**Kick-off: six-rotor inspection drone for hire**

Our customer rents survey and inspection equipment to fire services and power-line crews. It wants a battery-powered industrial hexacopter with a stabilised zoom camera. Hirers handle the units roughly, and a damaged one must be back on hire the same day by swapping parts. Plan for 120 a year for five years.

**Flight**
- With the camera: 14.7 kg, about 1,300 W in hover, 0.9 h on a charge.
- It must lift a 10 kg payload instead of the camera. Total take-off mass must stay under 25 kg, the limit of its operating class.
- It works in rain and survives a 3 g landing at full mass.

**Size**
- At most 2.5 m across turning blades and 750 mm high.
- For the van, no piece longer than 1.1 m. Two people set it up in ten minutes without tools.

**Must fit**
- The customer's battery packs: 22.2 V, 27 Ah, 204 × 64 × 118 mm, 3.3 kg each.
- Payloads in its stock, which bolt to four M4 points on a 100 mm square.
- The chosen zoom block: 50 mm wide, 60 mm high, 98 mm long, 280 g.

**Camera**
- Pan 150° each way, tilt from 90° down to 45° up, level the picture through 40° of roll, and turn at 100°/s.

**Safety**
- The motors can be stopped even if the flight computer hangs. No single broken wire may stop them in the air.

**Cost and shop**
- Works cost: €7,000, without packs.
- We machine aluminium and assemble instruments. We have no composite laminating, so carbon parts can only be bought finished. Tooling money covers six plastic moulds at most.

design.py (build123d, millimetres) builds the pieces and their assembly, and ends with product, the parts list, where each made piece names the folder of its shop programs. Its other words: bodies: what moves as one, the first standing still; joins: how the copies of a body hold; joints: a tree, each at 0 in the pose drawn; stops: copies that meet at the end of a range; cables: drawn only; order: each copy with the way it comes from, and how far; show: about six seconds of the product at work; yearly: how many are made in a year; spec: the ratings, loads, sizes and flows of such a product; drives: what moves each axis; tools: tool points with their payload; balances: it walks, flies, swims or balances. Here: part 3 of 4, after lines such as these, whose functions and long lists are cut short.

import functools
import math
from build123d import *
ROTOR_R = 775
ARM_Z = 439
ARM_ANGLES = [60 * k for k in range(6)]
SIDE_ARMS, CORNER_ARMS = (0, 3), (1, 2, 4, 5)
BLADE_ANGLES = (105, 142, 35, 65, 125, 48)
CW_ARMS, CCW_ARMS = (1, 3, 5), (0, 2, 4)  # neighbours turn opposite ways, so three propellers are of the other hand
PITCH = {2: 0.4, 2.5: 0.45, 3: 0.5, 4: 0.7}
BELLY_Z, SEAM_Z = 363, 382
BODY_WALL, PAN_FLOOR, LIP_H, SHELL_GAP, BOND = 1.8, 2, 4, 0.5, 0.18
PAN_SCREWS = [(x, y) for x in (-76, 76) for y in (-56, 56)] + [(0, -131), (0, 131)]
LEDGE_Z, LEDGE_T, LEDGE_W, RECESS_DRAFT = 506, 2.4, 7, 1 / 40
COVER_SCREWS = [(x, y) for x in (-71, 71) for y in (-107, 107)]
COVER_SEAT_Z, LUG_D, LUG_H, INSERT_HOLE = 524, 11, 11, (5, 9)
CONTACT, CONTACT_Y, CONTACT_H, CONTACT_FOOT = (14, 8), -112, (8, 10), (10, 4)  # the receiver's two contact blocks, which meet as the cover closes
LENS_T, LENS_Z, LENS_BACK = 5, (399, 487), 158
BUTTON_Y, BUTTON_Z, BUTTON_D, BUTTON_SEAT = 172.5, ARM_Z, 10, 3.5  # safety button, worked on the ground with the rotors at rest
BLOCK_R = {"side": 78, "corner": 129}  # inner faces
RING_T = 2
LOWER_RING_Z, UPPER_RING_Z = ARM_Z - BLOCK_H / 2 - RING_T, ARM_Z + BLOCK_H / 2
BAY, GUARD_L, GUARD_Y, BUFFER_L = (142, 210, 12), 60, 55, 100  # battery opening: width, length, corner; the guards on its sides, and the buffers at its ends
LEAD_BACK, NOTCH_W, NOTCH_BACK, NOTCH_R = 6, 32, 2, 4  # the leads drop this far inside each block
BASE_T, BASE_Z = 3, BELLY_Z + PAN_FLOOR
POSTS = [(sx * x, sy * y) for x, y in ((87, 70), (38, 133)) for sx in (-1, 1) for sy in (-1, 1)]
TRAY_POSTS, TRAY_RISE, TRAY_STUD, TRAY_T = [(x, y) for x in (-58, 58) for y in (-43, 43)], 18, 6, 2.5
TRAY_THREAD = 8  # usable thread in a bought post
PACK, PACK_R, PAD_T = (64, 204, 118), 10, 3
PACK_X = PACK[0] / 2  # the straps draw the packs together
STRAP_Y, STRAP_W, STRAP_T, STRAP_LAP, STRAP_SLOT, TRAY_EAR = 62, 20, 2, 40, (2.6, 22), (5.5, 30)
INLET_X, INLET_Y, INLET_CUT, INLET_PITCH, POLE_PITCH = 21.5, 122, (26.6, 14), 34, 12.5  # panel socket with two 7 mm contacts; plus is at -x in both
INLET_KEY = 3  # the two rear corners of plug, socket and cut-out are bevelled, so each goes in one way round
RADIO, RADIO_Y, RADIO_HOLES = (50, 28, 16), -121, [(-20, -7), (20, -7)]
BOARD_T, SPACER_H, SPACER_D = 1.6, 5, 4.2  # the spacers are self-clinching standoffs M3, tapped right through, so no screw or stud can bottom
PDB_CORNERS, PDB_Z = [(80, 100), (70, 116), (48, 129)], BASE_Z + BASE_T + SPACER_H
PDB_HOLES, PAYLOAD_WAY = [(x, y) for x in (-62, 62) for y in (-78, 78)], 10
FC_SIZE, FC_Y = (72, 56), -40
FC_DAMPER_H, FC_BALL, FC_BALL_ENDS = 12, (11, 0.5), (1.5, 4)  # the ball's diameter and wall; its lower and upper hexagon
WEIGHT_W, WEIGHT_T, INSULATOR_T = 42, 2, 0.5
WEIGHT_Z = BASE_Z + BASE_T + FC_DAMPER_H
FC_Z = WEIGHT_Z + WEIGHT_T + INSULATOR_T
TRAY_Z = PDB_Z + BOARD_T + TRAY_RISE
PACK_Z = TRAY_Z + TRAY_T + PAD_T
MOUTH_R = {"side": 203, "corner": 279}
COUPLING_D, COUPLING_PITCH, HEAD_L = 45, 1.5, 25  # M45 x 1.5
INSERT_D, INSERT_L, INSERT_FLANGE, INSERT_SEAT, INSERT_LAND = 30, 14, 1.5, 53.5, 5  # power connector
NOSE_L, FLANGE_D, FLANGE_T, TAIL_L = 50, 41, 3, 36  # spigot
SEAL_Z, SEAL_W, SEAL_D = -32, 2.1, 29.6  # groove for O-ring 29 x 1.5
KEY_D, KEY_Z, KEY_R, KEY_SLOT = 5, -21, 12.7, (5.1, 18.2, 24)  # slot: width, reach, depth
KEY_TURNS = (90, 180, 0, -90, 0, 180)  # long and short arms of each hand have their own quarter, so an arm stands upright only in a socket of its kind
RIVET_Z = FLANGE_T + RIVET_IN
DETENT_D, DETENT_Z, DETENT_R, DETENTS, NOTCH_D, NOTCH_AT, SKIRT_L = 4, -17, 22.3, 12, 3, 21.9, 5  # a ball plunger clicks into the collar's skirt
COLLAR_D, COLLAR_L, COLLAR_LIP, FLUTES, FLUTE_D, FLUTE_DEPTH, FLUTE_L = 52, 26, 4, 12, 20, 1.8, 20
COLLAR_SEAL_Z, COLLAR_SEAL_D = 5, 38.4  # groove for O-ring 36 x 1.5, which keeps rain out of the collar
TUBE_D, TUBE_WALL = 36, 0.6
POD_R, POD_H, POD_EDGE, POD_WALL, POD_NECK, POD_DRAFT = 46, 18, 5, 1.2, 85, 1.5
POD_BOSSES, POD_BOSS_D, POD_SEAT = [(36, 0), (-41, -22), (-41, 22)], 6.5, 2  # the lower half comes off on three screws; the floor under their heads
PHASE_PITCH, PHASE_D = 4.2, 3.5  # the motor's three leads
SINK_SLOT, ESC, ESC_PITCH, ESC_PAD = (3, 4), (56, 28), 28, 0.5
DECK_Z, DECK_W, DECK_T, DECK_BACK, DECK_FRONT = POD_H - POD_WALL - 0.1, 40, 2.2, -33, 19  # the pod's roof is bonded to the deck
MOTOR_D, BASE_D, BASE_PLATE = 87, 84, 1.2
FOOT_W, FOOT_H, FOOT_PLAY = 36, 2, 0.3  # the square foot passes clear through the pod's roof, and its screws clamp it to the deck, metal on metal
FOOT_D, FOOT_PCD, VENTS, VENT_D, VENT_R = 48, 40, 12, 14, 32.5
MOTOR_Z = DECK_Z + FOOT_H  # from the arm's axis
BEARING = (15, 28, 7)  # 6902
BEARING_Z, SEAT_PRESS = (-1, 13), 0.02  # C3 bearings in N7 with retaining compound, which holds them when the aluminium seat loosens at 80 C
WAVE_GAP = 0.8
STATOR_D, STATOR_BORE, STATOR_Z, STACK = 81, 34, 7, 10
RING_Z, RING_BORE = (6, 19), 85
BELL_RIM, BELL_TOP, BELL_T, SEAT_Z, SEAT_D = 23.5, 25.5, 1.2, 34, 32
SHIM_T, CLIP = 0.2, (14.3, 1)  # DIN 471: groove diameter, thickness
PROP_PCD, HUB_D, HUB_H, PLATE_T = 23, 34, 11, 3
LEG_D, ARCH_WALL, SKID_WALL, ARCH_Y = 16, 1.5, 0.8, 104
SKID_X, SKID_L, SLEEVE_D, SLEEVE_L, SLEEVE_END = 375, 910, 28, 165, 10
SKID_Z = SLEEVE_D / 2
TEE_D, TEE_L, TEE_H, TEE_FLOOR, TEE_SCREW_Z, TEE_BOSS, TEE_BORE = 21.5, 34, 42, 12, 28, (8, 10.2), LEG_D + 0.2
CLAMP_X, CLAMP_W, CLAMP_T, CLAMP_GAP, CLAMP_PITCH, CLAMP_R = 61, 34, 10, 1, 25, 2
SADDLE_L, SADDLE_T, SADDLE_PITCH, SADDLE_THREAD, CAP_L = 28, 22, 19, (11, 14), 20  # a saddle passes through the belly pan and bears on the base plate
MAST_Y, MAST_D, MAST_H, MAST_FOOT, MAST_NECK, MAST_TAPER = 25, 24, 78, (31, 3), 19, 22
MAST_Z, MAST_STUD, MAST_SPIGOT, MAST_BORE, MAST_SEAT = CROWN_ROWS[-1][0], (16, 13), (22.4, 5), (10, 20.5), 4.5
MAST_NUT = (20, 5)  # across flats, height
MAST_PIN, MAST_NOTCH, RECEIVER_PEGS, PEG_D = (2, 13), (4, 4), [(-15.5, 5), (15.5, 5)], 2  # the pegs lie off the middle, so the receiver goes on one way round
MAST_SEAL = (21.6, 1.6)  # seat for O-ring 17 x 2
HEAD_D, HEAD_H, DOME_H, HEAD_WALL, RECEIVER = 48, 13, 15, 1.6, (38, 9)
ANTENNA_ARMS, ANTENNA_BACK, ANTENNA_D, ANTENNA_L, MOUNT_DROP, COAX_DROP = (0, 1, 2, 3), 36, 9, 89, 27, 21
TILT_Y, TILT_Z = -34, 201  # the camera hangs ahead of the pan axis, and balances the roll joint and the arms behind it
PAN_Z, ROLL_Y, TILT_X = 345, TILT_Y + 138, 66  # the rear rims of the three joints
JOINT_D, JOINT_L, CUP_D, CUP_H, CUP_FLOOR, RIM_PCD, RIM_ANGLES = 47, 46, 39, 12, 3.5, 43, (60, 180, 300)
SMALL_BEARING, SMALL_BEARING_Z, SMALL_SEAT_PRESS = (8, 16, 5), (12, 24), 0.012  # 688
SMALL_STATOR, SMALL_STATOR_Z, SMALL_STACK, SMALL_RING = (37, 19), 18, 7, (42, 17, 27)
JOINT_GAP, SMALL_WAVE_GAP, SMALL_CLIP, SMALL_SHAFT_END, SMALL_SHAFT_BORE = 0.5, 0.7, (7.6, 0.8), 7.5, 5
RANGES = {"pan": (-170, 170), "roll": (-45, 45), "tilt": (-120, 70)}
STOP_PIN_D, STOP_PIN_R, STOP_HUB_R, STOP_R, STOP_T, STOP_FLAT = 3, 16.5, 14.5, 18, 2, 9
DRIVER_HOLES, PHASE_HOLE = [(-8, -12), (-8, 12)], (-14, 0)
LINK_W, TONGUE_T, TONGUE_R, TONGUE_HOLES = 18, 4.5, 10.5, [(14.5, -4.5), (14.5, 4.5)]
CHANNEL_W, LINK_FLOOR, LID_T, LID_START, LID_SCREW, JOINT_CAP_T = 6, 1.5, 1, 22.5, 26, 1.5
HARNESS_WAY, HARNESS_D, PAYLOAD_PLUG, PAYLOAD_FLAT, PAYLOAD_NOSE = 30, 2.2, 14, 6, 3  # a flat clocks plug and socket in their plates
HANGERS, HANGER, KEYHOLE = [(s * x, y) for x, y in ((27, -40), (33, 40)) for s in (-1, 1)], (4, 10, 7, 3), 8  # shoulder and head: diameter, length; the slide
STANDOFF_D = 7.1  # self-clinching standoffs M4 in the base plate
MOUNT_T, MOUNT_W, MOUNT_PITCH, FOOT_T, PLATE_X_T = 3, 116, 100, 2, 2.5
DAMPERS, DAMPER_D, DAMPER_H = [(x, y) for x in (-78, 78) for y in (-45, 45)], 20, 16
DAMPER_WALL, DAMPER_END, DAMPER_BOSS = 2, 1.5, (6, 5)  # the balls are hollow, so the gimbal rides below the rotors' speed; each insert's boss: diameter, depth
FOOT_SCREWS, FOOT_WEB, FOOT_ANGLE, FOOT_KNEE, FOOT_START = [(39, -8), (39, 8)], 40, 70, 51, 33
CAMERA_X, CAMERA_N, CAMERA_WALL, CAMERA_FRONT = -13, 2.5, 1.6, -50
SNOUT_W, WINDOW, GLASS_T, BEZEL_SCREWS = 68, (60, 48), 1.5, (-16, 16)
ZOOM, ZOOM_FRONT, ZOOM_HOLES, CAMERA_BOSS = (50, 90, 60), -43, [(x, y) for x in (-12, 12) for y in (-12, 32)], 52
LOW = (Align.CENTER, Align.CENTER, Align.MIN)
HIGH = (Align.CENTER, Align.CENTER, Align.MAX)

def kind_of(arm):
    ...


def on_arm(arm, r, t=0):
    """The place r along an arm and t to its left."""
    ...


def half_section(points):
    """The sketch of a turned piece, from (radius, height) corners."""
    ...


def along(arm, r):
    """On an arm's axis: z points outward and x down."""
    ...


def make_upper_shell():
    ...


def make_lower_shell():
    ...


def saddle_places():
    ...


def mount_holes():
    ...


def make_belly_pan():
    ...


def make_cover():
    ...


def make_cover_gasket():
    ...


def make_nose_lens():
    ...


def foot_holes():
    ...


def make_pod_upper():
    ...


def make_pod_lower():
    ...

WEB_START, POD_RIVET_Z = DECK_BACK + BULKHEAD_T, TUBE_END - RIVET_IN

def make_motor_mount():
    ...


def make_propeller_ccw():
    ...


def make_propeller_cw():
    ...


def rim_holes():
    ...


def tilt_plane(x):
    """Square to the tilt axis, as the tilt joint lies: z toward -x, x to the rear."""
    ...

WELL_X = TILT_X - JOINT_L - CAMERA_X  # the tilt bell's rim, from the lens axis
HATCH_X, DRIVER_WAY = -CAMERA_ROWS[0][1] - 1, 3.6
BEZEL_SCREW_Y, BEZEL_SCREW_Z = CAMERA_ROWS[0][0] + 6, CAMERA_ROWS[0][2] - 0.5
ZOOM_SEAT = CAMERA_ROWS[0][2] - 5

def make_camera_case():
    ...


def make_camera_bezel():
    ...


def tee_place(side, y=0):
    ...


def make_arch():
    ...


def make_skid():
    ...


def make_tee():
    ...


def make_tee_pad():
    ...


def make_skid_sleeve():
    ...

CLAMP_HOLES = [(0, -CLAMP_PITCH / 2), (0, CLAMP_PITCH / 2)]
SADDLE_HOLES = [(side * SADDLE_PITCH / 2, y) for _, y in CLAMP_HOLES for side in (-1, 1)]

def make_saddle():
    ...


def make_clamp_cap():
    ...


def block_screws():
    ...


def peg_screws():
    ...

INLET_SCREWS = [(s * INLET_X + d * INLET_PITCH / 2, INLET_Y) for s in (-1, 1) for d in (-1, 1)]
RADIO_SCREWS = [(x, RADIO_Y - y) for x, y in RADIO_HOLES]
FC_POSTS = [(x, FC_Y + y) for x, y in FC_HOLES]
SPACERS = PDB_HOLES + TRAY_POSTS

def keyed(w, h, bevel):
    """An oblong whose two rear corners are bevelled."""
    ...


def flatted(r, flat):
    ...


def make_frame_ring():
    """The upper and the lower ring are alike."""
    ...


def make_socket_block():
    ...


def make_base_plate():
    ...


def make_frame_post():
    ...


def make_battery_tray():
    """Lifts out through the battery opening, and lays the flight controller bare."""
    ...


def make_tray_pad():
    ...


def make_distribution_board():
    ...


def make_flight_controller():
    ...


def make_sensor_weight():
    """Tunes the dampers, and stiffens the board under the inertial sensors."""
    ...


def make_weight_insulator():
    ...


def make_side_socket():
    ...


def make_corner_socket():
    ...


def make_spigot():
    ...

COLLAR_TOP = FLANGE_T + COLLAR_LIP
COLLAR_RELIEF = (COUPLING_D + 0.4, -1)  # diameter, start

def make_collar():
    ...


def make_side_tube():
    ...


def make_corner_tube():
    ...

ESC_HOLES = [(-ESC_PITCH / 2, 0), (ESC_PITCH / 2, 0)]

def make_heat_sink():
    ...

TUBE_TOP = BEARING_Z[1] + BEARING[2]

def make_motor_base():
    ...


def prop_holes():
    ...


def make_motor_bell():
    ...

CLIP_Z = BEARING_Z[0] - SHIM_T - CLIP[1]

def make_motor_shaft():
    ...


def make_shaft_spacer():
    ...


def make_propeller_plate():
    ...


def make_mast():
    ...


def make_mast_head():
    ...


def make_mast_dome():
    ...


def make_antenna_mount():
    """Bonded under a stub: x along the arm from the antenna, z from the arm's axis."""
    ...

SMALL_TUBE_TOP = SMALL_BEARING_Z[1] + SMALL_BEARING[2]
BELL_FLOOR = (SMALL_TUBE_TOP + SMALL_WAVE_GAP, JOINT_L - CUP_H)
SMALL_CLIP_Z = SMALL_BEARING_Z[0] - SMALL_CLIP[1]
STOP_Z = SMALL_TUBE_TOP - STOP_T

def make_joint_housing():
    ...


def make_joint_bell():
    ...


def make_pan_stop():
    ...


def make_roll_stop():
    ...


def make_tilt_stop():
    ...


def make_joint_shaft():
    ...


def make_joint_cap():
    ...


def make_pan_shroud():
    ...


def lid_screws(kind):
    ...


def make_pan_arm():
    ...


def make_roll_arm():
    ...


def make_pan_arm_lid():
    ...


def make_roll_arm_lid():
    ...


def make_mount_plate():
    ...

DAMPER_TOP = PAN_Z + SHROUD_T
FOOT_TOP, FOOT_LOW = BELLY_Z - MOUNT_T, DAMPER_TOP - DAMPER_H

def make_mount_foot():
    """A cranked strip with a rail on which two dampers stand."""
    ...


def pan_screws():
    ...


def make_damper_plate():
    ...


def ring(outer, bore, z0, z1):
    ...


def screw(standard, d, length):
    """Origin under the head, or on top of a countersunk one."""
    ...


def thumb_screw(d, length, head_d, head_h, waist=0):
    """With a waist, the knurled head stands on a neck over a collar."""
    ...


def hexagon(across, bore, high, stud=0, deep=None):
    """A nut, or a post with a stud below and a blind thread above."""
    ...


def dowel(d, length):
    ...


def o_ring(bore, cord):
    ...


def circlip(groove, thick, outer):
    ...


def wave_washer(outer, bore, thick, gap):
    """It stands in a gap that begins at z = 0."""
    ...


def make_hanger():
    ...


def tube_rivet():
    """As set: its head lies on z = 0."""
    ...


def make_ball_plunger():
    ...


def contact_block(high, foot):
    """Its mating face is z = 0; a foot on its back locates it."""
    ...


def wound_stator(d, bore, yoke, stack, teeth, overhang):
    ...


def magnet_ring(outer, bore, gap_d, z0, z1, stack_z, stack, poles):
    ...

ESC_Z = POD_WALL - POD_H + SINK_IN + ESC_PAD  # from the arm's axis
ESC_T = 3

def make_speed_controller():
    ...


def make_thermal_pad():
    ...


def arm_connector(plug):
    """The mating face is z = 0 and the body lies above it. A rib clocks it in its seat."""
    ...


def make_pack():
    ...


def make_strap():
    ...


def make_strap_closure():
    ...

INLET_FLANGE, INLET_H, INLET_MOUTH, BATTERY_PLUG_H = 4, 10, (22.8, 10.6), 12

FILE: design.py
def make_battery_inlet():
    """Its flange, with two brass inserts, lies under the ring, whose top is z = 0."""
    with BuildPart() as inlet:
        with BuildSketch(Plane.XY.offset(-RING_T)):
            RectangleRounded(INLET_PITCH + 7, 16, 3)
        extrude(amount=-INLET_FLANGE)
        with BuildSketch():
            add(keyed(INLET_CUT[0] - 0.6, INLET_CUT[1] - 0.6, INLET_KEY + 0.7))
        extrude(amount=INLET_H, both=True)
        extrude(keyed(*INLET_MOUTH, INLET_KEY), INLET_H, dir=(0, 0, 1), mode=Mode.SUBTRACT)
        with GridLocations(INLET_PITCH, 1, 2, 1):
            Hole(1.5)
    return inlet.part


def make_battery_plug():
    with BuildPart() as plug:
        extrude(keyed(INLET_MOUTH[0] + 0.04, INLET_MOUTH[1] + 0.04, INLET_KEY), INLET_H, dir=(0, 0, 1))
        with BuildSketch(Plane.XY.offset(INLET_H)):
            RectangleRounded(INLET_CUT[0] - 1, INLET_CUT[1] - 1, 2)
        extrude(amount=BATTERY_PLUG_H)
    return plug.part


def make_radio():
    w, d, h = RADIO
    with BuildPart() as radio:
        Box(w, d, h, align=LOW)
        with Locations((0, 0, h)):
            with GridLocations(5, 1, 9, 1):
                Box(2.6, d, 6, mode=Mode.SUBTRACT)
        with Locations(*RADIO_HOLES):
            Hole(1.5, 6)
    return radio.part


def edge_guard(length, proud=0.8):
    """A channel on the sheet's edge, which is x = 0."""
    with BuildPart() as guard:
        with Locations((-proud, 0, -0.8)):
            Box(proud + 1.5, length, RING_T + 1.6, align=(Align.MIN, Align.CENTER, Align.MIN))
        Box(2, length, RING_T, align=(Align.MIN, Align.CENTER, Align.MIN), mode=Mode.SUBTRACT)
    return guard.part


def make_lead_grommet():
    """Plugs the hole through motor base and pod roof."""
    with BuildPart() as grommet:
        revolve(half_section([(0, -FOOT_H), (VENT_D / 2 + 0.2, -FOOT_H, 0.4), (VENT_D / 2 + 0.2, BASE_PLATE), (VENT_D / 2 + 1, BASE_PLATE), (VENT_D / 2 + 1, BASE_PLATE + 1), (0, BASE_PLATE + 1)]), Axis.Z)
        with GridLocations(PHASE_PITCH, 1, 3, 1):
            Hole(PHASE_D / 2)
    return grommet.part


def make_antenna_jack():
    with BuildPart() as jack:
        Box(7.1, 7.1, 5.5, align=LOW)
        Cylinder(3.175, 9, align=HIGH)  # SMA, 1/4-36
    return jack.part


def make_antenna():
    r = ANTENNA_D / 2
    with BuildPart() as antenna:
        revolve(half_section([(0, -8), (3.175, -8), (3.175, 0), (r + 0.5, 0), (r + 0.5, -22), (r - 1, -23), (r - 1, -25), (r, -26), (r, -44), (r - 0.6, -45), (r - 0.9, -ANTENNA_L, 2), (0, -ANTENNA_L)]), Axis.Z)
    return antenna.part


def make_receiver():
    d, h = RECEIVER
    with BuildPart() as receiver:
        Cylinder(d / 2, h / 2, align=LOW)
        Box(25, 25, h, align=LOW)
        with Locations(*RECEIVER_PEGS):
            Hole(PEG_D / 2 + 0.1)
    return receiver.part


def block(x, y, z):
    with BuildPart() as part:
        Box(x, y, z, align=LOW)
    return part.part


def make_arming_button():
    with BuildPart() as button:
        revolve(half_section([(0, -19), (2.5, -19), (2.5, -14), (BUTTON_D / 2, -14), (BUTTON_D / 2, 0), (7, 0), (7, 1.8, 0.6), (4, 1.8), (4, 3, 0.4), (0, 3)]), Axis.Z)
    return button.part


def make_controller_damper():
    """A hollow ball between two hexagons: the lower has a stud, the upper is tapped through."""
    (d, wall), (low, high) = FC_BALL, FC_BALL_ENDS
    free = FC_DAMPER_H - low - high
    with BuildPart() as damper:
        with Locations((0, 0, low + free / 2)):
            Sphere(d / 2)
            Cylinder(d, free + 2 * wall, mode=Mode.INTERSECT)
        with BuildPart(mode=Mode.SUBTRACT):
            with Locations((0, 0, low + free / 2)):
                Sphere(d / 2 - wall)
                Cylinder(d, free, mode=Mode.INTERSECT)
        for z, amount in ((0, low), (FC_DAMPER_H, -high)):
            with BuildSketch(Plane.XY.offset(z)):
                RegularPolygon(2.75, 6, major_radius=False)
            extrude(amount=amount)
        Cylinder(1.5, BASE_T, align=HIGH)
        with Locations((0, 0, FC_DAMPER_H)):
            Hole(1.5, high + 1)
    return damper.part


def make_damper_ball():
    """A hollow ball with an insert in each end, tapped through."""
    (boss, deep), free = DAMPER_BOSS, DAMPER_H - 2 * DAMPER_END
    with BuildPart() as damper:
        with Locations((0, 0, DAMPER_H / 2)):
            Sphere(DAMPER_D / 2)
            Cylinder(DAMPER_D, free, mode=Mode.INTERSECT)
            Cylinder(6.5, DAMPER_H)
        with BuildPart(mode=Mode.SUBTRACT):
            with Locations((0, 0, DAMPER_H / 2)):
                Sphere(DAMPER_D / 2 - DAMPER_WALL)
                Cylinder(DAMPER_D, free - 2 * DAMPER_WALL, mode=Mode.INTERSECT)
        with Locations((0, 0, 0), (0, 0, DAMPER_H - deep)):
            Cylinder(boss / 2, deep, align=LOW)
        Hole(1.5, DAMPER_H)
    return damper.part


def make_payload_socket():
    r = PAYLOAD_PLUG / 2
    with BuildPart() as part:
        extrude(flatted(r, PAYLOAD_FLAT), PAN_FLOOR + BASE_T, dir=(0, 0, 1))
        extrude(flatted(4.5, 3.5), PAYLOAD_NOSE, dir=(0, 0, 1), mode=Mode.SUBTRACT)
        with Locations((0, 0, PAN_FLOOR + BASE_T)):
            Cylinder(r + 2, 1.5, align=LOW)
    return part.part


def make_payload_plug():
    r = PAYLOAD_PLUG / 2
    with BuildPart() as part:
        revolve(half_section([(0, -3), (r - 2, -3), (r - 2, -1.5), (r + 2, -1.5), (r + 2, 0), (0, 0)]), Axis.Z)
        extrude(flatted(r, PAYLOAD_FLAT), MOUNT_T, dir=(0, 0, 1))
        extrude(flatted(4.5, 3.5), MOUNT_T + PAYLOAD_NOSE - 0.2, dir=(0, 0, 1))
        chamfer(part.edges().group_by(Axis.Z)[-1], 0.5)
    return part.part


DRIVER_Z, HARNESS_Z, DRIVER_IN = CUP_H - 4.5, CUP_H - TONGUE_T - CHANNEL_W / 2, (-1, 9.5)


def make_axis_driver():
    """A half ring with the encoder chip at its inner edge, on two spacers."""
    with BuildPart() as driver:
        with BuildSketch(Plane.XY.offset(DRIVER_Z)):
            Circle(CUP_D / 2 - 0.8)
            Circle(6.8, mode=Mode.SUBTRACT)
            with Locations((2, 0)):
                Rectangle(CUP_D, CUP_D, align=(Align.MAX, Align.CENTER), mode=Mode.INTERSECT)
        extrude(amount=1)
        with Locations(*[(*p, CUP_H) for p in DRIVER_HOLES]):
            Cylinder(2.2, CUP_H - DRIVER_Z, align=HIGH)
            Hole(1.1, 8)
        with Locations((-10.5, 0, DRIVER_Z), (*DRIVER_IN, DRIVER_Z)):
            Box(6, 5, 5, align=HIGH)  # harness sockets
        with Locations((-2, -11, DRIVER_Z)):
            Box(5, 5, 1, align=HIGH)
    return driver.part


def make_zoom_block():
    w, long, h = ZOOM
    with BuildPart() as zoom:
        with Locations((0, ZOOM_FRONT + 10, 0)):
            Box(w, long - 10, h, align=(Align.CENTER, Align.MIN, Align.CENTER))
        with Locations(Plane.XZ.offset(-ZOOM_FRONT)):
            Cylinder(w / 2 - 1, 10, align=HIGH)
            Hole(w / 2 - 4, 1.5)
            Hole(w / 2 - 11, 3)
        with Locations((0, ZOOM_FRONT + long, 0)):
            Box(w - 4, 8, w - 4, align=(Align.CENTER, Align.MIN, Align.CENTER))  # encoder and inertial sensor
        with Locations(*[(x, y, -h / 2) for x, y in ZOOM_HOLES]):
            Hole(1, 6)
    return zoom.part


def make_glass():
    with BuildPart() as glass:
        with BuildSketch():
            RectangleRounded(WINDOW[0] + 4, WINDOW[1] + 4, 6)
        extrude(amount=GLASS_T)
    return glass.part


# ---------------------------------------------------------------- where each copy stands
FLIP = Rot(180, 0, 0)
ARMS = range(6)

PODS = [Pos(0, 0, ARM_Z) * Rot(0, 0, a) * Pos(ROTOR_R, 0, 0) for a in ARM_ANGLES]
MOTORS = [p * Pos(0, 0, MOTOR_Z) for p in PODS]
ROTORS = [m * Rot(0, 0, b - a) for m, a, b in zip(MOTORS, ARM_ANGLES, BLADE_ANGLES)]
MOUTHS = [along(k, MOUTH_R[kind_of(k)]) for k in ARMS]
KEYED = [m * Rot(0, 0, turn) for m, turn in zip(MOUTHS, KEY_TURNS)]
MOUNTS = [Pos(0, 0, ARM_Z) * Rot(0, 0, ARM_ANGLES[k]) * Pos(MOUTH_R[kind_of(k)] - ANTENNA_BACK, 0, 0) for k in ANTENNA_ARMS]
TEES = [tee_place(side, y) for side in (-1, 1) for y in (-ARCH_Y, ARCH_Y)]
CAPS = [p * Pos(0, 0, -SADDLE_T - CLAMP_GAP) for p in saddle_places()]
SADDLES = [p * Pos(0, 0, -SADDLE_T) * Rot(0, 180, 0) for p in saddle_places()]
AXES = [((0, 0, PAN_Z), (0, 0, -1), (0, 1, 0), (0, 1, 0)), ((0, ROLL_Y, TILT_Z), (0, -1, 0), (0, 0, 1), (1, 0, 0)), ((TILT_X, TILT_Y, TILT_Z), (-1, 0, 0), (0, 1, 0), (0, 1, 0))]
HOUSINGS = [Plane(at, x_dir=fixed, z_dir=axis).location for at, axis, fixed, _ in AXES]  # pan, roll, tilt
BELLS = [Plane(at, x_dir=moving, z_dir=axis).location for at, axis, _, moving in AXES]
CRANK_AT = {"pan": Plane((0, 0, TILT_Z), x_dir=(0, 1, 0), z_dir=(1, 0, 0)).location, "roll": Pos(0, TILT_Y, TILT_Z)}
CAMERA = Pos(CAMERA_X, TILT_Y, TILT_Z)
JOINT_CAPS = [BELLS[0] * Pos(0, 0, JOINT_L), HOUSINGS[1] * FLIP, BELLS[1] * Pos(0, 0, JOINT_L), HOUSINGS[2] * FLIP, CAMERA * tilt_plane(HATCH_X).location * Rot(0, 0, 180)]
UPPER_TOP, HEAD_Z, PACK_TOP, CONTACT_Z = UPPER_RING_Z + RING_T, MAST_Z + MAST_H, PACK_Z + PACK[2], LEDGE_Z + CONTACT_H[0]
BAY_SIDES = [Rot(0, 0, turn) * Pos(BAY[0] / 2, y) for turn in (0, 180) for y in (-GUARD_Y, GUARD_Y)]
BAY_ENDS = [Rot(0, 0, turn) * Pos(BAY[1] / 2, 0) for turn in (-90, 90)]


def at(points, z, turn=Location()):
    return [Pos(x, y, z) * turn for x, y in points]


def on(frames, *places):
    return [f * p for f in frames for p in places]


def up(z):
    return Pos(0, 0, z)


PLACES = {
    "Frame ring": [up(LOWER_RING_Z), up(UPPER_RING_Z)],
    "Edge guard": [Pos(*on_arm(k, BLOCK_R[kind_of(k)] - NOTCH_BACK), LOWER_RING_Z) * Rot(0, 0, ARM_ANGLES[k]) for k in ARMS],
    "Bay guard": on([up(LOWER_RING_Z), up(UPPER_RING_Z)], *BAY_SIDES),
    "Pack buffer": on([up(LOWER_RING_Z), up(UPPER_RING_Z)], *BAY_ENDS),
    "Socket block": [along(k, BLOCK_R[kind_of(k)]) for k in ARMS],
    "Block screw": at(block_screws(), LOWER_RING_Z, FLIP) + at(block_screws(), UPPER_TOP),
    "Clocking screw": at(peg_screws(), LOWER_RING_Z, FLIP),
    "Frame post": at(POSTS, BASE_Z + BASE_T),
    "Tray post": at(TRAY_POSTS, PDB_Z + BOARD_T),
    "Post screw": at(POSTS, LOWER_RING_Z + RING_T),
    "Battery tray": [up(TRAY_Z)],
    "Tray screw": at(TRAY_POSTS, TRAY_Z + TRAY_T),
    "Tray pad": [up(TRAY_Z + TRAY_T)],
    "Battery pack": at([(-PACK_X, 0), (PACK_X, 0)], PACK_Z),
    "Battery strap": at([(0, -STRAP_Y), (0, STRAP_Y)], TRAY_Z),
    "Strap closure": at([(0, -STRAP_Y), (0, STRAP_Y)], PACK_TOP, FLIP),
    "Battery inlet": at([(-INLET_X, INLET_Y), (INLET_X, INLET_Y)], UPPER_TOP),
    "Inlet screw": at(INLET_SCREWS, UPPER_TOP),
    "Battery plug": at([(-INLET_X, INLET_Y), (INLET_X, INLET_Y)], UPPER_TOP),
    "Radio": at([(0, RADIO_Y)], LOWER_RING_Z, FLIP),
    "Radio screw": at(RADIO_SCREWS, LOWER_RING_Z + RING_T),
    "Receiver socket": at([(0, CONTACT_Y)], CONTACT_Z, FLIP),
    "Receiver plug": at([(0, CONTACT_Y)], CONTACT_Z),
    "Base plate": [up(BASE_Z)],
    "Base screw": at(POSTS, BASE_Z, FLIP),
    "Mount standoff": at(mount_holes(), BASE_Z + BASE_T, FLIP),
    "Mount hanger": at(HANGERS, BASE_Z, FLIP),
    "Board spacer": at(SPACERS, BASE_Z),
    "Distribution board": [up(PDB_Z)],
    "Board screw": at(PDB_HOLES, PDB_Z + BOARD_T),
    "Controller damper": at(FC_POSTS, BASE_Z + BASE_T),
    "Sensor weight": at([(0, FC_Y)], WEIGHT_Z),
    "Weight insulator": at([(0, FC_Y)], WEIGHT_Z + WEIGHT_T),
    "Flight controller": at([(0, FC_Y)], FC_Z),
    "Controller screw": at(FC_POSTS, FC_Z + BOARD_T),
    "Payload socket": [up(BELLY_Z)],
    "Upper shell": [Location()],
    "Lower shell": [Location()],
    "Cover insert": at(COVER_SCREWS, LEDGE_Z),
    "Cover gasket": [up(LEDGE_Z)],
    "Nose lens": [Plane.YZ.offset(-LENS_T / 2).location],
    "Nose lamp": at([(0, 1.5 - LENS_BACK)], LENS_Z[0] + 4),
    "Arming button": [Pos(0, BUTTON_Y, BUTTON_Z) * Rot(-90, 0, 0)],
    "Button nut": [Pos(0, BUTTON_Y - BUTTON_SEAT, BUTTON_Z) * Rot(90, 0, 0)],
    "Belly pan": [Location()],
    "Belly screw": at(PAN_SCREWS, BELLY_Z, FLIP),
    "Cover": [Location()],
    "Cover screw": at(COVER_SCREWS, COVER_SEAT_Z),
    "Mast": at([(0, MAST_Y)], MAST_Z),
    "Mast pin": at([(0, MAST_Y + MAST_PIN[1])], MAST_Z - 3),
    "Mast seal": at([(0, MAST_Y)], MAST_Z - MAST_SEAL[1] / 2),
    "Mast nut": at([(0, MAST_Y)], MAST_Z - MAST_SEAT - MAST_NUT[1]),
    "Mast head": at([(0, MAST_Y)], HEAD_Z),
    "Receiver": at([(0, MAST_Y)], HEAD_Z + MAST_SPIGOT[1] + 0.5),
    "Mast dome": at([(0, MAST_Y)], HEAD_Z + HEAD_H),
    "Antenna mount": MOUNTS,
    "Antenna jack": on(MOUNTS, up(2 - MOUNT_DROP)),
    "Antenna": on(MOUNTS, up(-MOUNT_DROP)),
    "Side socket": [KEYED[k] for k in SIDE_ARMS],
    "Corner socket": [KEYED[k] for k in CORNER_ARMS],
    "Collar detent": on(KEYED, Pos(-DETENT_R, 0, DETENT_Z) * Rot(0, -90, 0)),
    "Arm receptacle": on(KEYED, up(INSERT_FLANGE - INSERT_SEAT) * FLIP),
    "Arm plug": on(KEYED, up(-NOSE_L - INSERT_FLANGE)),
    "Spigot": KEYED,
    "Key pin": on(KEYED, Pos(KEY_R, 0, KEY_Z) * Rot(0, 90, 0)),
    "Spigot rivet": on(MOUTHS, Pos(TUBE_D / 2, 0, RIVET_Z) * Rot(0, 90, 0)),
    "Spigot seal": on(MOUTHS, up(SEAL_Z)),
    "Collar": MOUTHS,
    "Collar seal": on(MOUTHS, up(COLLAR_SEAL_Z)),
    "Side tube": [MOUTHS[k] * up(FLANGE_T) for k in SIDE_ARMS],
    "Corner tube": [MOUTHS[k] * up(FLANGE_T) for k in CORNER_ARMS],
    "Motor mount": on(PODS, Rot(0, 90, 0)),
    "Pod rivet": on(PODS, Pos(POD_RIVET_Z, 0, -TUBE_D / 2) * FLIP),
    "Pod upper": PODS,
    "Pod lower": on(PODS, FLIP),
    "Pod screw": on(PODS, *at(POD_BOSSES, -POD_SEAT, FLIP)),
    "Heat sink": on(PODS, up(POD_WALL - POD_H)),
    "Thermal pad": on(PODS, up(ESC_Z - ESC_PAD)),
    "Speed controller": on(PODS, up(ESC_Z)),
    "Speed controller screw": on(PODS, *at(ESC_HOLES, ESC_Z + ESC_T)),
    "Motor base": MOTORS,
    "Lead grommet": on(MOTORS, Pos(0, VENT_R)),
    "Motor screw": on(MOTORS, *at(foot_holes(), -FOOT_H - DECK_T, FLIP)),
    "Motor stator": on(MOTORS, up(STATOR_Z)),
    "Motor bearing outer": on(MOTORS, *map(up, BEARING_Z)),
    "Motor bearing inner": on(ROTORS, *map(up, BEARING_Z)),
    "Motor magnets": ROTORS,
    "Motor bell": ROTORS,
    "Motor shaft": ROTORS,
    "Shaft spacer": on(ROTORS, up(TUBE_TOP + WAVE_GAP)),
    "Motor wave washer": on(ROTORS, up(TUBE_TOP)),
    "Motor shim": on(ROTORS, up(BEARING_Z[0] - SHIM_T)),
    "Motor circlip": on(ROTORS, up(CLIP_Z)),
    "Propeller CCW": [ROTORS[k] * up(SEAT_Z) for k in CCW_ARMS],
    "Propeller CW": [ROTORS[k] * up(SEAT_Z) for k in CW_ARMS],
    "Propeller plate": on(ROTORS, up(SEAT_Z + HUB_H)),
    "Propeller screw": on(ROTORS, *at(prop_holes(), SEAT_Z + HUB_H + PLATE_T)),
    "Saddle": SADDLES,
    "Saddle screw": on(SADDLES, *at(SADDLE_HOLES, 0)),
    "Clamp cap": CAPS,
    "Clamp screw": on(CAPS, *at(CLAMP_HOLES, -CLAMP_T, FLIP)),
    "Arch": at([(0, -ARCH_Y), (0, ARCH_Y)], 0),
    "Tee": TEES,
    "Tee pad": at([(x, y) for x in (-SKID_X, SKID_X) for y in (-ARCH_Y, ARCH_Y)], SKID_Z),
    "Tee screw": on(TEES, Pos(TEE_BOSS[1], 0, TEE_SCREW_Z) * Rot(0, 90, 0)),
    "Tee nut": on(TEES, Pos(-TEE_BOSS[1], 0, TEE_SCREW_Z) * Rot(0, -90, 0)),
    "Skid": at([(-SKID_X, 0), (SKID_X, 0)], SKID_Z, Rot(90, 0, 0)),
    "Skid sleeve": [Pos(x, end * (SKID_L / 2 + SLEEVE_END - SLEEVE_L), SKID_Z) * Rot(-90 * end, 0, 0) for x in (-SKID_X, SKID_X) for end in (-1, 1)],
    "Mount plate": [up(FOOT_TOP)],
    "Mount screw": at(mount_holes(), FOOT_TOP, FLIP),
    "Payload plug": [up(FOOT_TOP)],
    "Mount foot": [Location(), Rot(0, 0, 180)],
    "Foot screw": on([Location(), Rot(0, 0, 180)], *at(FOOT_SCREWS, FOOT_TOP - FOOT_T, FLIP)),
    "Damper ball": at(DAMPERS, FOOT_LOW),
    "Damper screw": at(DAMPERS, DAMPER_TOP + PLATE_X_T) + at(DAMPERS, FOOT_LOW - FOOT_T, FLIP),
    "Damper plate": [up(DAMPER_TOP)],
    "Pan shroud": HOUSINGS[:1],
    "Pan screw": at(pan_screws(), DAMPER_TOP + PLATE_X_T),
    "Joint housing": HOUSINGS,
    "Joint stator": on(HOUSINGS, up(SMALL_STATOR_Z)),
    "Joint bearing outer": on(HOUSINGS, *map(up, SMALL_BEARING_Z)),
    "Joint bearing inner": on(BELLS, *map(up, SMALL_BEARING_Z)),
    **{f"{axis.title()} stop": [housing * up(STOP_Z)] for axis, housing in zip(RANGES, HOUSINGS)},
    "Stop pin": on(BELLS, Pos(-STOP_PIN_R, 0, STOP_Z + 0.3)),
    "Lead bush": on(HOUSINGS, *at([PHASE_HOLE], CUP_H)),
    "Axis driver": HOUSINGS,
    "Driver screw": on(HOUSINGS, *at(DRIVER_HOLES, DRIVER_Z, FLIP)),
    "Joint bell": BELLS,
    "Joint magnets": BELLS,
    "Joint shaft": BELLS,
    "Joint wave washer": on(BELLS, up(SMALL_TUBE_TOP)),
    "Joint circlip": on(BELLS, up(SMALL_CLIP_Z)),
    "Encoder magnet": on(BELLS, up(SMALL_SHAFT_END + 0.3)),
    "Tongue screw": [p for k in (0, 1) for p in on([BELLS[k]], *at(TONGUE_HOLES, BELL_FLOOR[1] + TONGUE_T)) + on([HOUSINGS[k + 1]], *at(TONGUE_HOLES, CUP_H - TONGUE_T, FLIP))],
    "Pan arm": [CRANK_AT["pan"]],
    "Roll arm": [CRANK_AT["roll"]],
    "Pan arm lid": [CRANK_AT["pan"] * up(LINK_W / 2)],
    "Roll arm lid": [CRANK_AT["roll"] * up(LINK_W / 2)],
    "Lid screw": [p for kind, f in CRANK_AT.items() for p in on([f], *at(lid_screws(kind), LINK_W / 2 + LID_T))],
    "Joint cap": JOINT_CAPS,
    "Cap screw": on(JOINT_CAPS[:4], *at(rim_holes(), JOINT_CAP_T)),
    "Camera case": [CAMERA],
    "Well screw": on([CAMERA * tilt_plane(WELL_X - 2.5).location], *at(rim_holes(), 0)),
    "Zoom block": [CAMERA],
    "Zoom screw": on([CAMERA], *at(ZOOM_HOLES, -ZOOM_SEAT, FLIP)),
    "Camera bezel": [CAMERA],
    "Camera glass": [CAMERA * Plane.XZ.offset(-CAMERA_FRONT - 1.5 - GLASS_T).location],
    "Case screw": on([CAMERA], *at([(x, BEZEL_SCREW_Y) for x in BEZEL_SCREWS], BEZEL_SCREW_Z)) + on(JOINT_CAPS[4:], *at(rim_holes(), JOINT_CAP_T)),
}

# Standard screws: standard, diameter, length. Those in metal go in with medium threadlocker; the thumb screws have a nylon patch.
SCREWS = {
    "Block screw": ("ISO7380", 3, 8), "Clocking screw": ("ISO7380", 3, 8), "Post screw": ("ISO7380", 3, 8), "Tray screw": ("ISO10642", 3, 8),
    "Inlet screw": ("ISO7380", 3, 6), "Radio screw": ("ISO7380", 3, 6), "Base screw": ("ISO10642", 3, 10), "Board screw": ("ISO7380", 3, 6),
    "Controller screw": ("ISO7380", 3, 8), "Pod screw": ("TAPPING", 2.9, 9.5), "Speed controller screw": ("ISO7380", 2.5, 8), "Motor screw": ("ISO7380", 4, 10),
    "Propeller screw": ("ISO10642", 3, 20), "Saddle screw": ("ISO10642", 3, 25), "Belly screw": ("ISO7380", 3, 5),
    "Tee screw": ("ISO7380", 3, 25), "Foot screw": ("ISO7380", 3, 5),
    "Damper screw": ("ISO7380", 3, 6), "Pan screw": ("ISO7045", 2, 8), "Driver screw": ("ISO7045", 2, 8), "Tongue screw": ("ISO7380", 2.5, 8),
    "Lid screw": ("ISO7045", 2, 5), "Cap screw": ("ISO7045", 2, 5), "Well screw": ("ISO7045", 2, 6), "Zoom screw": ("ISO7045", 2, 16), "Case screw": ("TAPPING", 2.2, 9.5),
}
# Thread, length, head, waist. With no payload plate under its head, a mount screw ends at the mouth of its opening in the distribution board.
THUMB_SCREWS = {"Cover screw": (4, 25, 8, 12, 5), "Clamp screw": (4, 20, 14, 4), "Mount screw": (4, 10, 10, 8)}


def copies(name, shape=None):
    shape = shape or (screw(*SCREWS[name]) if name in SCREWS else thumb_screw(*THUMB_SCREWS[name]))
    return [place * shape for place in PLACES[name]]


if __name__ == "__main__":
    assembly = Compound(children=[
        *copies("Frame ring", make_frame_ring()),  # Frame ring
        *copies("Edge guard", edge_guard(NOTCH_W - 2 * NOTCH_R)),  # Edge guard
        *copies("Bay guard", edge_guard(GUARD_L)),  # Bay guard
        *copies("Pack buffer", edge_guard(BUFFER_L, (BAY[1] - PACK[1]) / 2)),  # Pack buffer
        *copies("Socket block", make_socket_block()),  # Socket block
        *copies("Block screw"),  # Block screw
        *copies("Clocking screw"),  # Clocking screw
        *copies("Frame post", make_frame_post()),  # Frame post
        *copies("Tray post", hexagon(5.5, 3, TRAY_RISE, TRAY_STUD, TRAY_THREAD)),  # Tray post
        *copies("Post screw"),  # Post screw
        *copies("Battery tray", make_battery_tray()),  # Battery tray
        *copies("Tray screw"),  # Tray screw
        *copies("Tray pad", make_tray_pad()),  # Tray pad
        *copies("Battery pack", make_pack()),  # Battery pack
        *copies("Battery strap", make_strap()),  # Battery strap
        *copies("Strap closure", make_strap_closure()),  # Strap closure
        *copies("Battery inlet", make_battery_inlet()),  # Battery inlet
        *copies("Inlet screw"),  # Inlet screw
        *copies("Battery plug", make_battery_plug()),  # Battery plug
        *copies("Radio", make_radio()),  # Radio
        *copies("Radio screw"),  # Radio screw
        *copies("Receiver socket", contact_block(CONTACT_H[0], LEDGE_T)),  # Receiver socket
        *copies("Receiver plug", contact_block(CONTACT_H[1], 2)),  # Receiver plug
        *copies("Base plate", make_base_plate()),  # Base plate
        *copies("Base screw"),  # Base screw
        *copies("Mount standoff", ring(STANDOFF_D, 4, 0, BASE_T + PAN_FLOOR)),  # Mount standoff
        *copies("Mount hanger", make_hanger()),  # Mount hanger
        *copies("Board spacer", ring(SPACER_D, 3, 0, BASE_T + SPACER_H)),  # Board spacer
        *copies("Distribution board", make_distribution_board()),  # Distribution board
        *copies("Board screw"),  # Board screw
        *copies("Controller damper", make_controller_damper()),  # Controller damper
        *copies("Sensor weight", make_sensor_weight()),  # Sensor weight
        *copies("Weight insulator", make_weight_insulator()),  # Weight insulator
        *copies("Flight controller", make_flight_controller()),  # Flight controller
        *copies("Controller screw"),  # Controller screw
        *copies("Payload socket", make_payload_socket()),  # Payload socket
        *copies("Upper shell", make_upper_shell()),  # Upper shell
        *copies("Lower shell", make_lower_shell()),  # Lower shell
        *copies("Cover insert", ring(5, 4, -8, 0)),  # Cover insert
        *copies("Cover gasket", make_cover_gasket()),  # Cover gasket
        *copies("Nose lens", make_nose_lens()),  # Nose lens
        *copies("Nose lamp", block(8, 3, LENS_Z[1] - LENS_Z[0] - 8)),  # Nose lamp
        *copies("Arming button", make_arming_button()),  # Arming button
        *copies("Button nut", hexagon(16, BUTTON_D, 5)),  # Button nut
        *copies("Belly pan", make_belly_pan()),  # Belly pan
        *copies("Belly screw"),  # Belly screw
        *copies("Cover", make_cover()),  # Cover
        *copies("Cover screw"),  # Cover screw
        *copies("Mast", make_mast()),  # Mast
        *copies("Mast pin", dowel(MAST_PIN[0], 6)),  # Mast pin
        *copies("Mast seal", o_ring(17, 2)),  # Mast seal
        *copies("Mast nut", hexagon(MAST_NUT[0], MAST_STUD[0], MAST_NUT[1])),  # Mast nut
        *copies("Mast head", make_mast_head()),  # Mast head
        *copies("Receiver", make_receiver()),  # Receiver
        *copies("Mast dome", make_mast_dome()),  # Mast dome
        *copies("Antenna mount", make_antenna_mount()),  # Antenna mount
        *copies("Antenna jack", make_antenna_jack()),  # Antenna jack
        *copies("Antenna", make_antenna()),  # Antenna
        *copies("Side socket", make_side_socket()),  # Side socket
        *copies("Corner socket", make_corner_socket()),  # Corner socket
        *copies("Collar detent", make_ball_plunger()),  # Collar detent
        *copies("Arm receptacle", arm_connector(False)),  # Arm receptacle
        *copies("Arm plug", arm_connector(True)),  # Arm plug
        *copies("Spigot", make_spigot()),  # Spigot
        *copies("Key pin", dowel(KEY_D, 6)),  # Key pin
        *copies("Spigot rivet", tube_rivet()),  # Spigot rivet
        *copies("Spigot seal", o_ring(29, 1.5)),  # Spigot seal
        *copies("Collar", make_collar()),  # Collar
        *copies("Collar seal", o_ring(TUBE_D, 1.5)),  # Collar seal
        *copies("Side tube", make_side_tube()),  # Side tube
        *copies("Corner tube", make_corner_tube()),  # Corner tube
        *copies("Motor mount", make_motor_mount()),  # Motor mount
        *copies("Pod rivet", tube_rivet()),  # Pod rivet
        *copies("Pod upper", make_pod_upper()),  # Pod upper
        *copies("Pod lower", make_pod_lower()),  # Pod lower
        *copies("Pod screw"),  # Pod screw
        *copies("Heat sink", make_heat_sink()),  # Heat sink
        *copies("Thermal pad", make_thermal_pad()),  # Thermal pad
        *copies("Speed controller", make_speed_controller()),  # Speed controller
        *copies("Speed controller screw"),  # Speed controller screw
        *copies("Motor base", make_motor_base()),  # Motor base
        *copies("Lead grommet", make_lead_grommet()),  # Lead grommet
        *copies("Motor screw"),  # Motor screw
        *copies("Motor stator", wound_stator(STATOR_D, STATOR_BORE, 54, STACK, 36, 3)),  # Motor stator
        *copies("Motor bearing outer", ring(BEARING[1], 19.6, 0, BEARING[2])),  # Motor bearing outer
        *copies("Motor bearing inner", ring(19.2, BEARING[0], 0, BEARING[2])),  # Motor bearing inner
        *copies("Motor magnets", magnet_ring(MOTOR_D, RING_BORE, STATOR_D + 0.6, *RING_Z, STATOR_Z, STACK, 42)),  # Motor magnets
        *copies("Motor bell", make_motor_bell()),  # Motor bell
        *copies("Motor shaft", make_motor_shaft()),  # Motor shaft
        *copies("Shaft spacer", make_shaft_spacer()),  # Shaft spacer
        *copies("Motor wave washer", wave_washer(18.8, BEARING[0] + 0.2, 0.3, WAVE_GAP)),  # Motor wave washer
        *copies("Motor shim", ring(19, BEARING[0] + 0.05, 0, SHIM_T)),  # Motor shim
        *copies("Motor circlip", circlip(*CLIP, 18.6)),  # Motor circlip
        *copies("Propeller CCW", make_propeller_ccw()),  # Propeller CCW
        *copies("Propeller CW", make_propeller_cw()),  # Propeller CW
        *copies("Propeller plate", make_propeller_plate()),  # Propeller plate
        *copies("Propeller screw"),  # Propeller screw
        *copies("Saddle", make_saddle()),  # Saddle
        *copies("Saddle screw"),  # Saddle screw
        *copies("Clamp cap", make_clamp_cap()),  # Clamp cap
        *copies("Clamp screw"),  # Clamp screw
        *copies("Arch", make_arch()),  # Arch
        *copies("Tee", make_tee()),  # Tee
        *copies("Tee pad", make_tee_pad()),  # Tee pad
        *copies("Tee screw"),  # Tee screw
        *copies("Tee nut", hexagon(5.5, 3, 4)),  # Tee nut
        *copies("Skid", make_skid()),  # Skid
        *copies("Skid sleeve", make_skid_sleeve()),  # Skid sleeve
        *copies("Mount plate", make_mount_plate()),  # Mount plate
        *copies("Mount screw"),  # Mount screw
        *copies("Payload plug", make_payload_plug()),  # Payload plug
        *copies("Mount foot", make_mount_foot()),  # Mount foot
        *copies("Foot screw"),  # Foot screw
        *copies("Damper ball", make_damper_ball()),  # Damper ball
        *copies("Damper screw"),  # Damper screw
        *copies("Damper plate", make_damper_plate()),  # Damper plate
        *copies("Pan shroud", make_pan_shroud()),  # Pan shroud
        *copies("Pan screw"),  # Pan screw
        *copies("Joint housing", make_joint_housing()),  # Joint housing
        *copies("Joint stator", wound_stator(*SMALL_STATOR, 22, SMALL_STACK, 12, 1.5)),  # Joint stator
        *copies("Joint bearing outer", ring(SMALL_BEARING[1], 11, 0, SMALL_BEARING[2])),  # Joint bearing outer
        *copies("Joint bearing inner", ring(10.6, SMALL_BEARING[0], 0, SMALL_BEARING[2])),  # Joint bearing inner
        *copies("Pan stop", make_pan_stop()),  # Pan stop
        *copies("Roll stop", make_roll_stop()),  # Roll stop
        *copies("Tilt stop", make_tilt_stop()),  # Tilt stop
        *copies("Stop pin", dowel(STOP_PIN_D, 6)),  # Stop pin
        *copies("Lead bush", ring(3.04, 1.8, 0, CUP_FLOOR)),  # Lead bush
        *copies("Axis driver", make_axis_driver()),  # Axis driver
        *copies("Driver screw"),  # Driver screw
        *copies("Joint bell", make_joint_bell()),  # Joint bell
        *copies("Joint magnets", magnet_ring(SMALL_RING[0] - 0.06, 40.4, SMALL_STATOR[0] + 0.6, *SMALL_RING[1:], SMALL_STATOR_Z, SMALL_STACK, 14)),  # Joint magnets
        *copies("Joint shaft", make_joint_shaft()),  # Joint shaft
        *copies("Joint wave washer", wave_washer(10.5, SMALL_BEARING[0] + 0.1, 0.15, SMALL_WAVE_GAP)),  # Joint wave washer
        *copies("Joint circlip", circlip(*SMALL_CLIP, 10.4)),  # Joint circlip
        *copies("Encoder magnet", ring(12, SMALL_BEARING[0] + 0.05, 0, 2.5)),  # Encoder magnet
        *copies("Tongue screw"),  # Tongue screw
        *copies("Pan arm", make_pan_arm()),  # Pan arm
        *copies("Roll arm", make_roll_arm()),  # Roll arm
        *copies("Pan arm lid", make_pan_arm_lid()),  # Pan arm lid
        *copies("Roll arm lid", make_roll_arm_lid()),  # Roll arm lid
        *copies("Lid screw"),  # Lid screw
        *copies("Joint cap", make_joint_cap()),  # Joint cap
        *copies("Cap screw"),  # Cap screw
        *copies("Camera case", make_camera_case()),  # Camera case
        *copies("Well screw"),  # Well screw
        *copies("Zoom block", make_zoom_block()),  # Zoom block
        *copies("Zoom screw"),  # Zoom screw
        *copies("Camera bezel", make_camera_bezel()),  # Camera bezel
        *copies("Camera glass", make_glass()),  # Camera glass
        *copies("Case screw"),  # Case screw
    ])


# ---------------------------------------------------------------- the product
def every(name, part=None, of=1):
    """The names of a piece's copies, or of one of their equal parts."""
    count = len(PLACES[name]) // of
    first = count * (part or 0)
    return [f"{name}-{first + k + 1}" for k in range(count)]


def of_arm(name, arm):
    return every(name, arm, 6)


def of_joint(name, joint):
    return every(name, joint, 3)


def sided(piece, arm):
    """The socket or the tube of an arm."""
    family = SIDE_ARMS if arm in SIDE_ARMS else CORNER_ARMS
    return f"{kind_of(arm).title()} {piece}-{family.index(arm) + 1}"


def blade(arm):
    return f"Propeller {'CW' if arm in CW_ARMS else 'CCW'}-{arm // 2 + 1}"


def point(frame, *p):
    return [round(v, 3) for v in (frame * Pos(*p)).position]


def way(frame, *v):
    return [round(b - a, 6) for a, b in zip(frame.position, (frame * Pos(*v)).position)]


def made(material, finish, **more):
    return {"material": material, "finish": finish, **more}


def bought(name, material, finish, grams, *threads, **more):
    return {"bought": name, "material": material, "finish": finish, "grams": grams, **({"threads": list(threads)} if threads else {}), **more}


def thread(male, d, z0, z1, x=0, y=0, pitch=None):
    return {"male": male, "d": d, "pitch": pitch or PITCH[d], "from": [x, y, z0], "to": [x, y, z1]}


AL, STRONG_AL, SHEET_AL, NYLON, STAINLESS = "aluminium 6061-T6", "aluminium 7075-T6", "aluminium 5052-H32", "PA6-GF30", "stainless steel 303"
BLACK, GLOSS, GUNMETAL = "#161618 paint", "#b4b4b6 paint", "#3c3c3f paint"
ANODISED, GREY_ANODISED = "#161618 anodised", "#3c3c3f anodised"
COUPLING = dict(d=COUPLING_D, pitch=COUPLING_PITCH)

MADE = {
    "Upper shell": made(NYLON, "#2c2c2e paint"), "Lower shell": made(NYLON, "#2c2c2e paint"), "Belly pan": made("PA12", "#2c2c2e paint"), "Cover": made("PA12", GLOSS),
    "Cover gasket": made("foam", "black foam"), "Nose lens": made("acrylic", "#e0202c plastic"),
    "Frame ring": made(STRONG_AL, ANODISED), "Socket block": made(AL, ANODISED), "Frame post": made(AL, "aluminium"), "Base plate": made(AL, ANODISED),
    "Battery tray": made(AL, ANODISED), "Tray pad": made("foam", "black foam"),
    "Distribution board": made("FR4", "green plastic"), "Flight controller": made("FR4", "green plastic"),
    "Side socket": made(AL, ANODISED, threads=[thread(True, z0=0, z1=-HEAD_L, **COUPLING)]),
    "Corner socket": made(AL, ANODISED, threads=[thread(True, z0=0, z1=-HEAD_L, **COUPLING)]),
    "Spigot": made(STRONG_AL, ANODISED), "Collar": made(AL, ANODISED, threads=[thread(False, z0=COLLAR_TOP - COLLAR_L + SKIRT_L, z1=COLLAR_RELIEF[1], **COUPLING)]),
    "Side tube": made(STRONG_AL, ANODISED), "Corner tube": made(STRONG_AL, ANODISED),
    "Pod upper": made(NYLON, "#1c1c1e plastic"), "Motor mount": made(AL, ANODISED), "Pod lower": made(NYLON, "#1c1c1e plastic"), "Heat sink": made(AL, ANODISED),
    "Motor base": made(AL, ANODISED), "Motor bell": made(AL, GREY_ANODISED), "Motor shaft": made(STAINLESS, "stainless steel"), "Shaft spacer": made(AL, "aluminium"),
    "Sensor weight": made("stainless steel 304", "stainless steel"), "Propeller plate": made(AL, "aluminium"),
    "Saddle": made(AL, ANODISED), "Clamp cap": made(AL, ANODISED), "Arch": made(STRONG_AL, ANODISED), "Skid": made(STRONG_AL, ANODISED),
    "Tee": made(NYLON, "#1c1c1e plastic"),
    "Mast": made(AL, ANODISED), "Mast head": made("PA12", BLACK), "Mast dome": made("PA12", "#d2d2d4 paint"), "Antenna mount": made("PA12", BLACK),
    "Mount plate": made(AL, ANODISED), "Mount foot": made(SHEET_AL, ANODISED), "Damper plate": made(AL, ANODISED), "Pan shroud": made(AL, ANODISED),
    "Joint housing": made(AL, ANODISED), "Joint bell": made(AL, ANODISED), "Joint shaft": made(STAINLESS, "stainless steel"), "Joint cap": made(AL, ANODISED),
    "Pan arm": made(AL, ANODISED), "Roll arm": made(AL, ANODISED), "Pan arm lid": made(AL, ANODISED), "Roll arm lid": made(AL, GREY_ANODISED),
    "Pan stop": made(STRONG_AL, "aluminium"), "Roll stop": made(STRONG_AL, "aluminium"), "Tilt stop": made(STRONG_AL, "aluminium"),
    "Camera case": made("PA12", "#59595c paint"), "Camera bezel": made("PA12", BLACK), "Weight insulator": made("PET", "white plastic"),
}
ROTOR_MOTOR = "frameless outrunner motor kit 8110, 36 slots 42 poles, 180 rpm/V, 22.2 V 45 A peak"
JOINT_MOTOR = "frameless gimbal motor kit 3707, 12 slots 14 poles, 12 V 1.5 A"
SMA = dict(d=6.35, pitch=0.706)  # 1/4-36
BOUGHT = {
    "Motor stator": bought(ROTOR_MOTOR, "copper", "copper", 125), "Motor magnets": bought(ROTOR_MOTOR, "steel", GUNMETAL, 55),
    "Motor bearing outer": {"bought": "BEARING 6902"}, "Motor bearing inner": {"bought": "BEARING 6902"},
    **{f"Propeller {hand}": bought(f"carbon propeller 28 x 9.2 inch, {hand}, balanced, 10 mm bore, four holes on 23", "carbon fibre", "#8e8e90 paint", 82) for hand in ("CCW", "CW")},
    "Motor wave washer": bought("wave washer 15.2 x 18.8 x 0.3, free height 1.8, 50 N at 0.8", "stainless spring steel 301", "stainless steel", 0.2, flexible=True),
    "Motor shim": bought("shim ring 15 x 19 x 0.2", "stainless steel 304", "stainless steel", 0.2),
    "Motor circlip": bought("circlip DIN 471 15 x 1, stainless", "stainless spring steel 301", "stainless steel", 0.7, flexible=True),
    "Speed controller": bought("coated speed controller for brushless motors, 6 cells 60 A", "FR4", "#1f4a2c plastic", 32),
    "Thermal pad": bought("thermal pad 38 x 26 x 0.5", "silicone", "grey rubber", 1),
    "Arm plug": bought("circular connector insert 30 mm, plug, keyed, 2 x 60 A and 2 signal pins", "PA6", "#d9a514 plastic", 14),
    "Arm receptacle": bought("circular connector insert 30 mm, receptacle, keyed, 2 x 60 A and 2 signal pins", "PA6", "#d9a514 plastic", 14),
    "Key pin": {"bought": "ISO2338 5x6"}, "Spigot seal": {"bought": "ORING 29x1.5"}, "Collar seal": {"bought": "ORING 36x1.5"}, "Mast seal": {"bought": "ORING 17x2"},
    **{name: bought("closed-end blind rivet ISO 15975 3.2 x 6.5", SHEET_AL, BLACK, 0.2, set=True) for name in ("Spigot rivet", "Pod rivet")},
    "Collar detent": bought("press-in ball plunger 4 x 5, stainless, 6 N", STAINLESS, "stainless steel", 0.3),
    "Skid sleeve": bought("closed-end foam grip 16 x 28 x 165", "foam", "black foam", 7),
    "Tee pad": bought("self-adhesive rubber pad 22 x 30 x 2.5", "rubber", "black rubber", 2),
    "Lead grommet": bought("cable grommet 14 x 3.2 for three leads of 3.5", "silicone", "black rubber", 0.7),
    "Edge guard": bought("edge guard strip for 2 mm sheet, 24 long", "PA6", "white plastic", 0.1),
    "Bay guard": bought("edge guard strip for 2 mm sheet, 60 long", "PA6", "white plastic", 0.3),
    "Pack buffer": bought("edge trim with a 3 mm sponge bead for 2 mm sheet, 100 long", "foam", "black foam", 0.4),
    "Battery pack": bought("lithium-polymer pack, 6 cells 22.2 V 27 Ah, with lifting loop, fuse, protection circuit, thermistor and CAN fuel gauge", "PC", "#2a3644 plastic", 3300),
    "Battery strap": bought("hook-and-loop strap, loop side, 20 x 370", "fabric", "black fabric", 6, flexible=True),
    "Strap closure": bought("hook-and-loop strap, hook side, 20 x 225", "fabric", "black fabric", 4, flexible=True),
    "Battery inlet": bought("panel connector, keyed, two 7 mm contacts 150 A and three data pins", "PA6", "#d9a514 plastic", 14,
                            *[thread(False, 3, -RING_T, -RING_T - INLET_FLANGE, s * INLET_PITCH / 2) for s in (-1, 1)]),
    "Battery plug": bought("anti-spark plug, keyed, two 7 mm contacts 150 A and three data pins", "PA6", "#d9a514 plastic", 14),
    "Tray post": bought("hexagon spacer with stud M3 x 18, aluminium", AL, "aluminium", 1, thread(True, 3, 0, -TRAY_STUD), thread(False, 3, TRAY_RISE, TRAY_RISE - TRAY_THREAD)),
    "Board spacer": {"bought": "STANDOFF M3x8"},
    "Controller damper": bought("hollow silicone damper ball 11 x 12, 30 Shore A, 0.45 N/mm, M3 stud and insert", "silicone", "blue rubber", 1, thread(True, 3, 0, -BASE_T),
                                thread(False, 3, FC_DAMPER_H, FC_DAMPER_H - FC_BALL_ENDS[1])),
    "Radio": bought("video and control radio, four antenna ports and two switch outputs, 12 V 6 W", AL, BLACK, 45, *[thread(False, 3, 0, 6, *p) for p in RADIO_HOLES]),
    "Antenna jack": bought("SMA right-angle jack", "brass C360", "brass", 3, thread(True, z0=-2, z1=-9, **SMA)),
    "Antenna": bought("rod antenna SMA, 89 mm", "ABS", "black plastic", 8, thread(False, z0=0, z1=-8, **SMA)),
    "Receiver": bought("satellite receiver with compass and two locating holes, 5 V 0.3 W", "FR4", "#c9b79c plastic", 18),
    "Receiver socket": bought("spring-pin connector, 6 poles 1 A, pad block", "PA6", "black plastic", 1),
    "Receiver plug": bought("spring-pin connector, 6 poles 1 A, pin block", "PA6", "black plastic", 1.5),
    "Nose lamp": bought("LED bar, red, 12 V 1 W", "FR4", "white plastic", 3),
    "Arming button": bought("sealed latching button M10, gold changeover contact, 24 V 0.5 A", AL, "#b01820 paint", 4, thread(True, BUTTON_D, 0, -14, pitch=0.75)),
    "Button nut": {"bought": "ISO4035 M10x0.75"},  # the panel nut that comes with the button
    "Mast pin": {"bought": "ISO2338 2x6"}, "Stop pin": {"bought": "ISO2338 3x6"}, "Cover insert": {"bought": "INSERT M4x8"}, "Tee nut": {"bought": "ISO10511 M3"},
    "Mast nut": bought("lock nut for cable glands M16x1.5, 20 across flats, aluminium", AL, "aluminium", 2, thread(False, MAST_STUD[0], 0, MAST_NUT[1], pitch=1.5)),
    "Mount standoff": {"bought": "STANDOFF M4x5"},
    "Mount hanger": bought("shoulder screw M3, shoulder 4 x 10, stainless", STAINLESS, "stainless steel", 2, thread(True, 3, 0, -BASE_T)),
    "Payload socket": bought("blind-mate connector 14 mm, socket, keyed, 8 poles 3 A", "PA6", "black plastic", 2),
    "Payload plug": bought("blind-mate connector 14 mm, plug, keyed, 8 poles 3 A", "PA6", "black plastic", 3),
    "Damper ball": bought("hollow silicone damper ball 20 x 16, 30 Shore A, 2.6 N/mm, with M3 inserts", "silicone", "#2c2c36 rubber", 4,
                          thread(False, 3, 0, DAMPER_BOSS[1]), thread(False, 3, DAMPER_H, DAMPER_H - DAMPER_BOSS[1])),
    "Joint stator": bought(JOINT_MOTOR, "copper", "copper", 32), "Joint magnets": bought(JOINT_MOTOR, "steel", "steel", 16),
    "Joint bearing outer": {"bought": "BEARING 688"}, "Joint bearing inner": {"bought": "BEARING 688"},
    "Joint wave washer": bought("wave washer 8.1 x 10.5 x 0.15, free height 1.4, 25 N at 0.7", "stainless spring steel 301", "stainless steel", 0.04, flexible=True),
    "Joint circlip": bought("circlip DIN 471 8 x 0.8, stainless", "stainless spring steel 301", "stainless steel", 0.2, flexible=True),
    "Encoder magnet": bought("ring magnet 12 x 8 x 2.5, diametric", "steel", "nickel", 1.2),
    "Lead bush": bought("cable bush 3 x 1.8 x 3.5", "PTFE", "white plastic", 0.1),
    "Axis driver": bought("gimbal axis driver with 14-bit magnetic encoder, 22.2 V 2 A", "FR4", "green plastic", 4),
    "Zoom block": bought("30x zoom camera block with video encoder and inertial sensor, 22.2 V 5 W", AL, BLACK, 280, *[thread(False, 2, -ZOOM[2] / 2, 6 - ZOOM[2] / 2, *p) for p in ZOOM_HOLES]),
    "Camera glass": bought("coated window glass 64 x 52 x 1.5", "glass", "clear", 12),
    **{name: {"bought": f"{s} {'M' * (s != 'TAPPING')}{d}x{long}", "finish": "blackened steel"} for name, (s, d, long) in SCREWS.items()},
    **{name: bought(f"knurled thumb screw M{d}x{long}, aluminium, with locking patch", STRONG_AL, BLACK, 2.5, thread(True, d, 0, -long)) for name, (d, long, *_) in THUMB_SCREWS.items()},
}


STOPS = [f"{axis.title()} stop-1" for axis in RANGES]


def rotor_copies(arm):
    names = ("Motor bearing inner", "Motor magnets", "Motor bell", "Motor shaft", "Shaft spacer", "Motor wave washer", "Motor shim", "Motor circlip", "Propeller plate", "Propeller screw")
    return [c for name in names for c in of_arm(name, arm)] + [blade(arm)]


def joint_copies(joint, moving):
    names = (("Joint housing", "Joint stator", "Joint bearing outer", "Lead bush", "Axis driver", "Driver screw"),
             ("Joint bell", "Joint magnets", "Joint shaft", "Joint bearing inner", "Joint wave washer", "Joint circlip", "Encoder magnet", "Stop pin"))[moving]
    return [c for name in names for c in of_joint(name, joint)] + [STOPS[joint]] * (not moving)


def link_copies(link, arm):
    return [*joint_copies(link, 1), *joint_copies(link + 1, 0), f"{arm}-1", f"{arm} lid-1", f"Joint cap-{2 * link + 1}", f"Joint cap-{2 * link + 2}",
            *[c for name in ("Tongue screw", "Lid screw", "Cap screw") for c in every(name, link, 2)]]
